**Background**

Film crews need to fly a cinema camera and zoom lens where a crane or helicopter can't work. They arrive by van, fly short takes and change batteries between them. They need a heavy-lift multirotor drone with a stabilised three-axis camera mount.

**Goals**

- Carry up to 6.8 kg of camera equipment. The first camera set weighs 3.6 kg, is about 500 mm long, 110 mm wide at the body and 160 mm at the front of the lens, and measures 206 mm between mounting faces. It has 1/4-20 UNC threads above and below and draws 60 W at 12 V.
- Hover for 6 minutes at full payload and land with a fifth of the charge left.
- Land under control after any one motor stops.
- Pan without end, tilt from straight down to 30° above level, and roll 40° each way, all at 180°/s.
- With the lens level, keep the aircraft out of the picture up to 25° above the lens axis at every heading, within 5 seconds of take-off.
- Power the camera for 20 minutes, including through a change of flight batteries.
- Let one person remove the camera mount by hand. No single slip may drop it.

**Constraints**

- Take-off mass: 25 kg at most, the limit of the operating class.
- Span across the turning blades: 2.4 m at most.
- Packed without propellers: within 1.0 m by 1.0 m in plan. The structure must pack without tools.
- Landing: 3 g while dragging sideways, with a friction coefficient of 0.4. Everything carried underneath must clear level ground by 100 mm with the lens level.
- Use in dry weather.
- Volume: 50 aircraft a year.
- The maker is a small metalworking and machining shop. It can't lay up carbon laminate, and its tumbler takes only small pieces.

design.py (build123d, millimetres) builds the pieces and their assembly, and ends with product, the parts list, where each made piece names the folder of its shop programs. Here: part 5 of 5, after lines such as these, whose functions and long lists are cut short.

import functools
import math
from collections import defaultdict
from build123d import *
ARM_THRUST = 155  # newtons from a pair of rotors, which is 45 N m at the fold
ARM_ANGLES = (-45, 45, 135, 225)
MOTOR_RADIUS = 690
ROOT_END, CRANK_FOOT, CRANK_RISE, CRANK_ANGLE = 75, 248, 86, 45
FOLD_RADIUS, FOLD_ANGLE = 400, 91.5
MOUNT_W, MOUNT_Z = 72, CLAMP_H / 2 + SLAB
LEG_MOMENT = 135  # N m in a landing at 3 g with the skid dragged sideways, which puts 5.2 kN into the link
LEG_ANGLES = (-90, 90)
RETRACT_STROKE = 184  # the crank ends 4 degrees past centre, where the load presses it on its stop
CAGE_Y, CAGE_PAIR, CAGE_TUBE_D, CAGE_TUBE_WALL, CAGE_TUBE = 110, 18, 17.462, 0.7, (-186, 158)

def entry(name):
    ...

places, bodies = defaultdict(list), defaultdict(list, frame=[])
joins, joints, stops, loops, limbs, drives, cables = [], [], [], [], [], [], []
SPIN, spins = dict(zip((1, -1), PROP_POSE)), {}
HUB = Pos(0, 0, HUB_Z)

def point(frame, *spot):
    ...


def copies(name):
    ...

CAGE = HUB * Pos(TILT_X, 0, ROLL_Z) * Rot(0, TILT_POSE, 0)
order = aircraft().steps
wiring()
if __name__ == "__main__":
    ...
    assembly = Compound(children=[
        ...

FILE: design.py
        *copies("Rail clamp"),  # Rail clamp
        *copies("Top rail clamp"),  # Top rail clamp
        *copies("Sensor box"),  # Sensor box
        *copies("Inertial sensor"),  # Inertial sensor
        *copies("Tilt arm"),  # Tilt arm
        *copies("Side tube"),  # Side tube
        *copies("Cap screw M3x30"),  # Cap screw M3x30
        *copies("Cap screw M3x14"),  # Cap screw M3x14
        *copies("Camera"),  # Camera
        *copies("Lens"),  # Lens
        *copies("Media drive"),  # Media drive
        *copies("Camera rail"),  # Camera rail
        *copies("Camera screw"),  # Camera screw
        *copies("Top riser"),  # Top riser
        *copies("Top rail"),  # Top rail
        *copies("Long camera screw"),  # Long camera screw
        *copies("Thumb screw"),  # Thumb screw
        *copies("Cap screw M4x10"),  # Cap screw M4x10
        *copies("Battery dock"),  # Battery dock
        *copies("Dock contact"),  # Dock contact
        *copies("Countersunk screw M4x12"),  # Countersunk screw M4x12
        *copies("Gimbal battery"),  # Gimbal battery
        *copies("Flight pack"),  # Flight pack
        *copies("Pack strap"),  # Pack strap
        *copies("Power plug"),  # Power plug
        *copies("Balance plug"),  # Balance plug
        *copies("Propeller CCW"),  # Propeller CCW
        *copies("Prop plate"),  # Prop plate
        *copies("Button screw M4x16"),  # Button screw M4x16
        *copies("Propeller CW"),  # Propeller CW
    ])

    def flight(turns, **moves):
        return {name: hand * turns * 360 for name, hand in spins.items()} | moves

    def each(joint, angles, value):
        return {f"{joint} {k + 1}": value for k in range(len(angles))}

    product = {
        "name": "Coaxial X8 cinema drone with three-axis gimbal",
        "yearly": 50,

        "pieces": {name: entry(name) for name in places},
        "bodies": dict(bodies),
        "joins": joins,
        "joints": joints,
        "stops": stops,
        "loops": loops,
        "limbs": limbs,
        "drives": drives,
        "tools": [{"on": "Camera rail-1", "at": point(CAGE, 0, 0, 0), "payload_kg": 6.8}],
        "balances": True,
        # Rails. 44.4 V, 84 A in hover and 250 A peak: four packs of 175 A, two in series twice, by 8 AWG leads and 150 A plugs to the
        #   power board. The motors' path has no fuse. A Hall sensor in each string and a divider report to the flight controller by
        #   the sense lead; it holds the sum to 250 A, or twice the weight, warns at 42 V and lands at 40.8 V.
        #   12 V 8 A and 5 V 3 A: two regulators, each behind a 5 A fuse in a holder at the rim of the top plate;
        #   the 5 V of either alone feeds the flight controller.
        #   22.2 V, 11 A peak: the gimbal's two batteries, by the dock's contacts, an ideal diode each and a 15 A fuse to the
        #   controller board, which makes 12 V, 5 V and 3.3 V from it.
        # Rotor motors: one 80 A speed controller each, plugged to 12 AWG leads; three phase leads run through crank, fold and boom;
        #   no encoder or brake.
        # Flight controller: a signal lead to each speed controller, retract servo and radio, to the satellite receiver, and by the
        #   release's spring contacts to the slip ring.
        # Retract servos (2 A each), data radio, lamp strips and video transmitter: 12 V leads from the regulators.
        #   The pilot's camera has one lead to that transmitter, for 12 V and video.
        # Pan, roll and tilt: a 2.5 A three-phase bridge and an encoder input each on the controller board; their leads run through
        #   the hollow axles, whose bores pass the plugs.
        # Cage: two 20 AWG leads behind a 5 A fuse feed a third regulator, which gives the camera 12 V (3.4 A, 0.4 V lost);
        #   the inertial sensor has its own lead for 5 V and CAN.
        # Stop: the radio disarms, and the plugs cut the packs.
        "cables": cables,
        "order": order,
        # The cage tubes are precision-drawn, for the corner clamps.
        "tolerances": {"Cage tube": {"features": [{"at": [CAGE_TUBE_D / 2, 0, -CAGE_TUBE[0]], "size": "h9"}]}},
        "show": [
            {"move": flight(3, tilt=-45, pan=-50), "seconds": 1.2, "steady": True},
            {"move": flight(7, tilt=25, pan=130, roll=25), "seconds": 1.6, "steady": True},
            {"move": flight(10, tilt=0, pan=0, roll=0), "seconds": 1.2, "steady": True},
            {"move": flight(13.125) | each("retract", LEG_ANGLES, RETRACT_STROKE), "seconds": 1.5},
            {"move": each("lock", ARM_ANGLES, 40), "seconds": 0.3},
            {"move": each("fold", ARM_ANGLES, FOLD_ANGLE), "seconds": 1},
        ],
        "spec": {"grams": 24000, "volts": 44.4, "watts": 3700,
                 "loads": [{"on": "Motor plate-1", "newtons": ARM_THRUST, "way": [0, 0, 1],
                            "at": point(HUB * Rot(0, 0, ARM_ANGLES[0]), MOTOR_RADIUS, 0, CRANK_RISE + MOUNT_Z)},
                           {"joint": "leg 1", "newton_metres": LEG_MOMENT}]},
    }
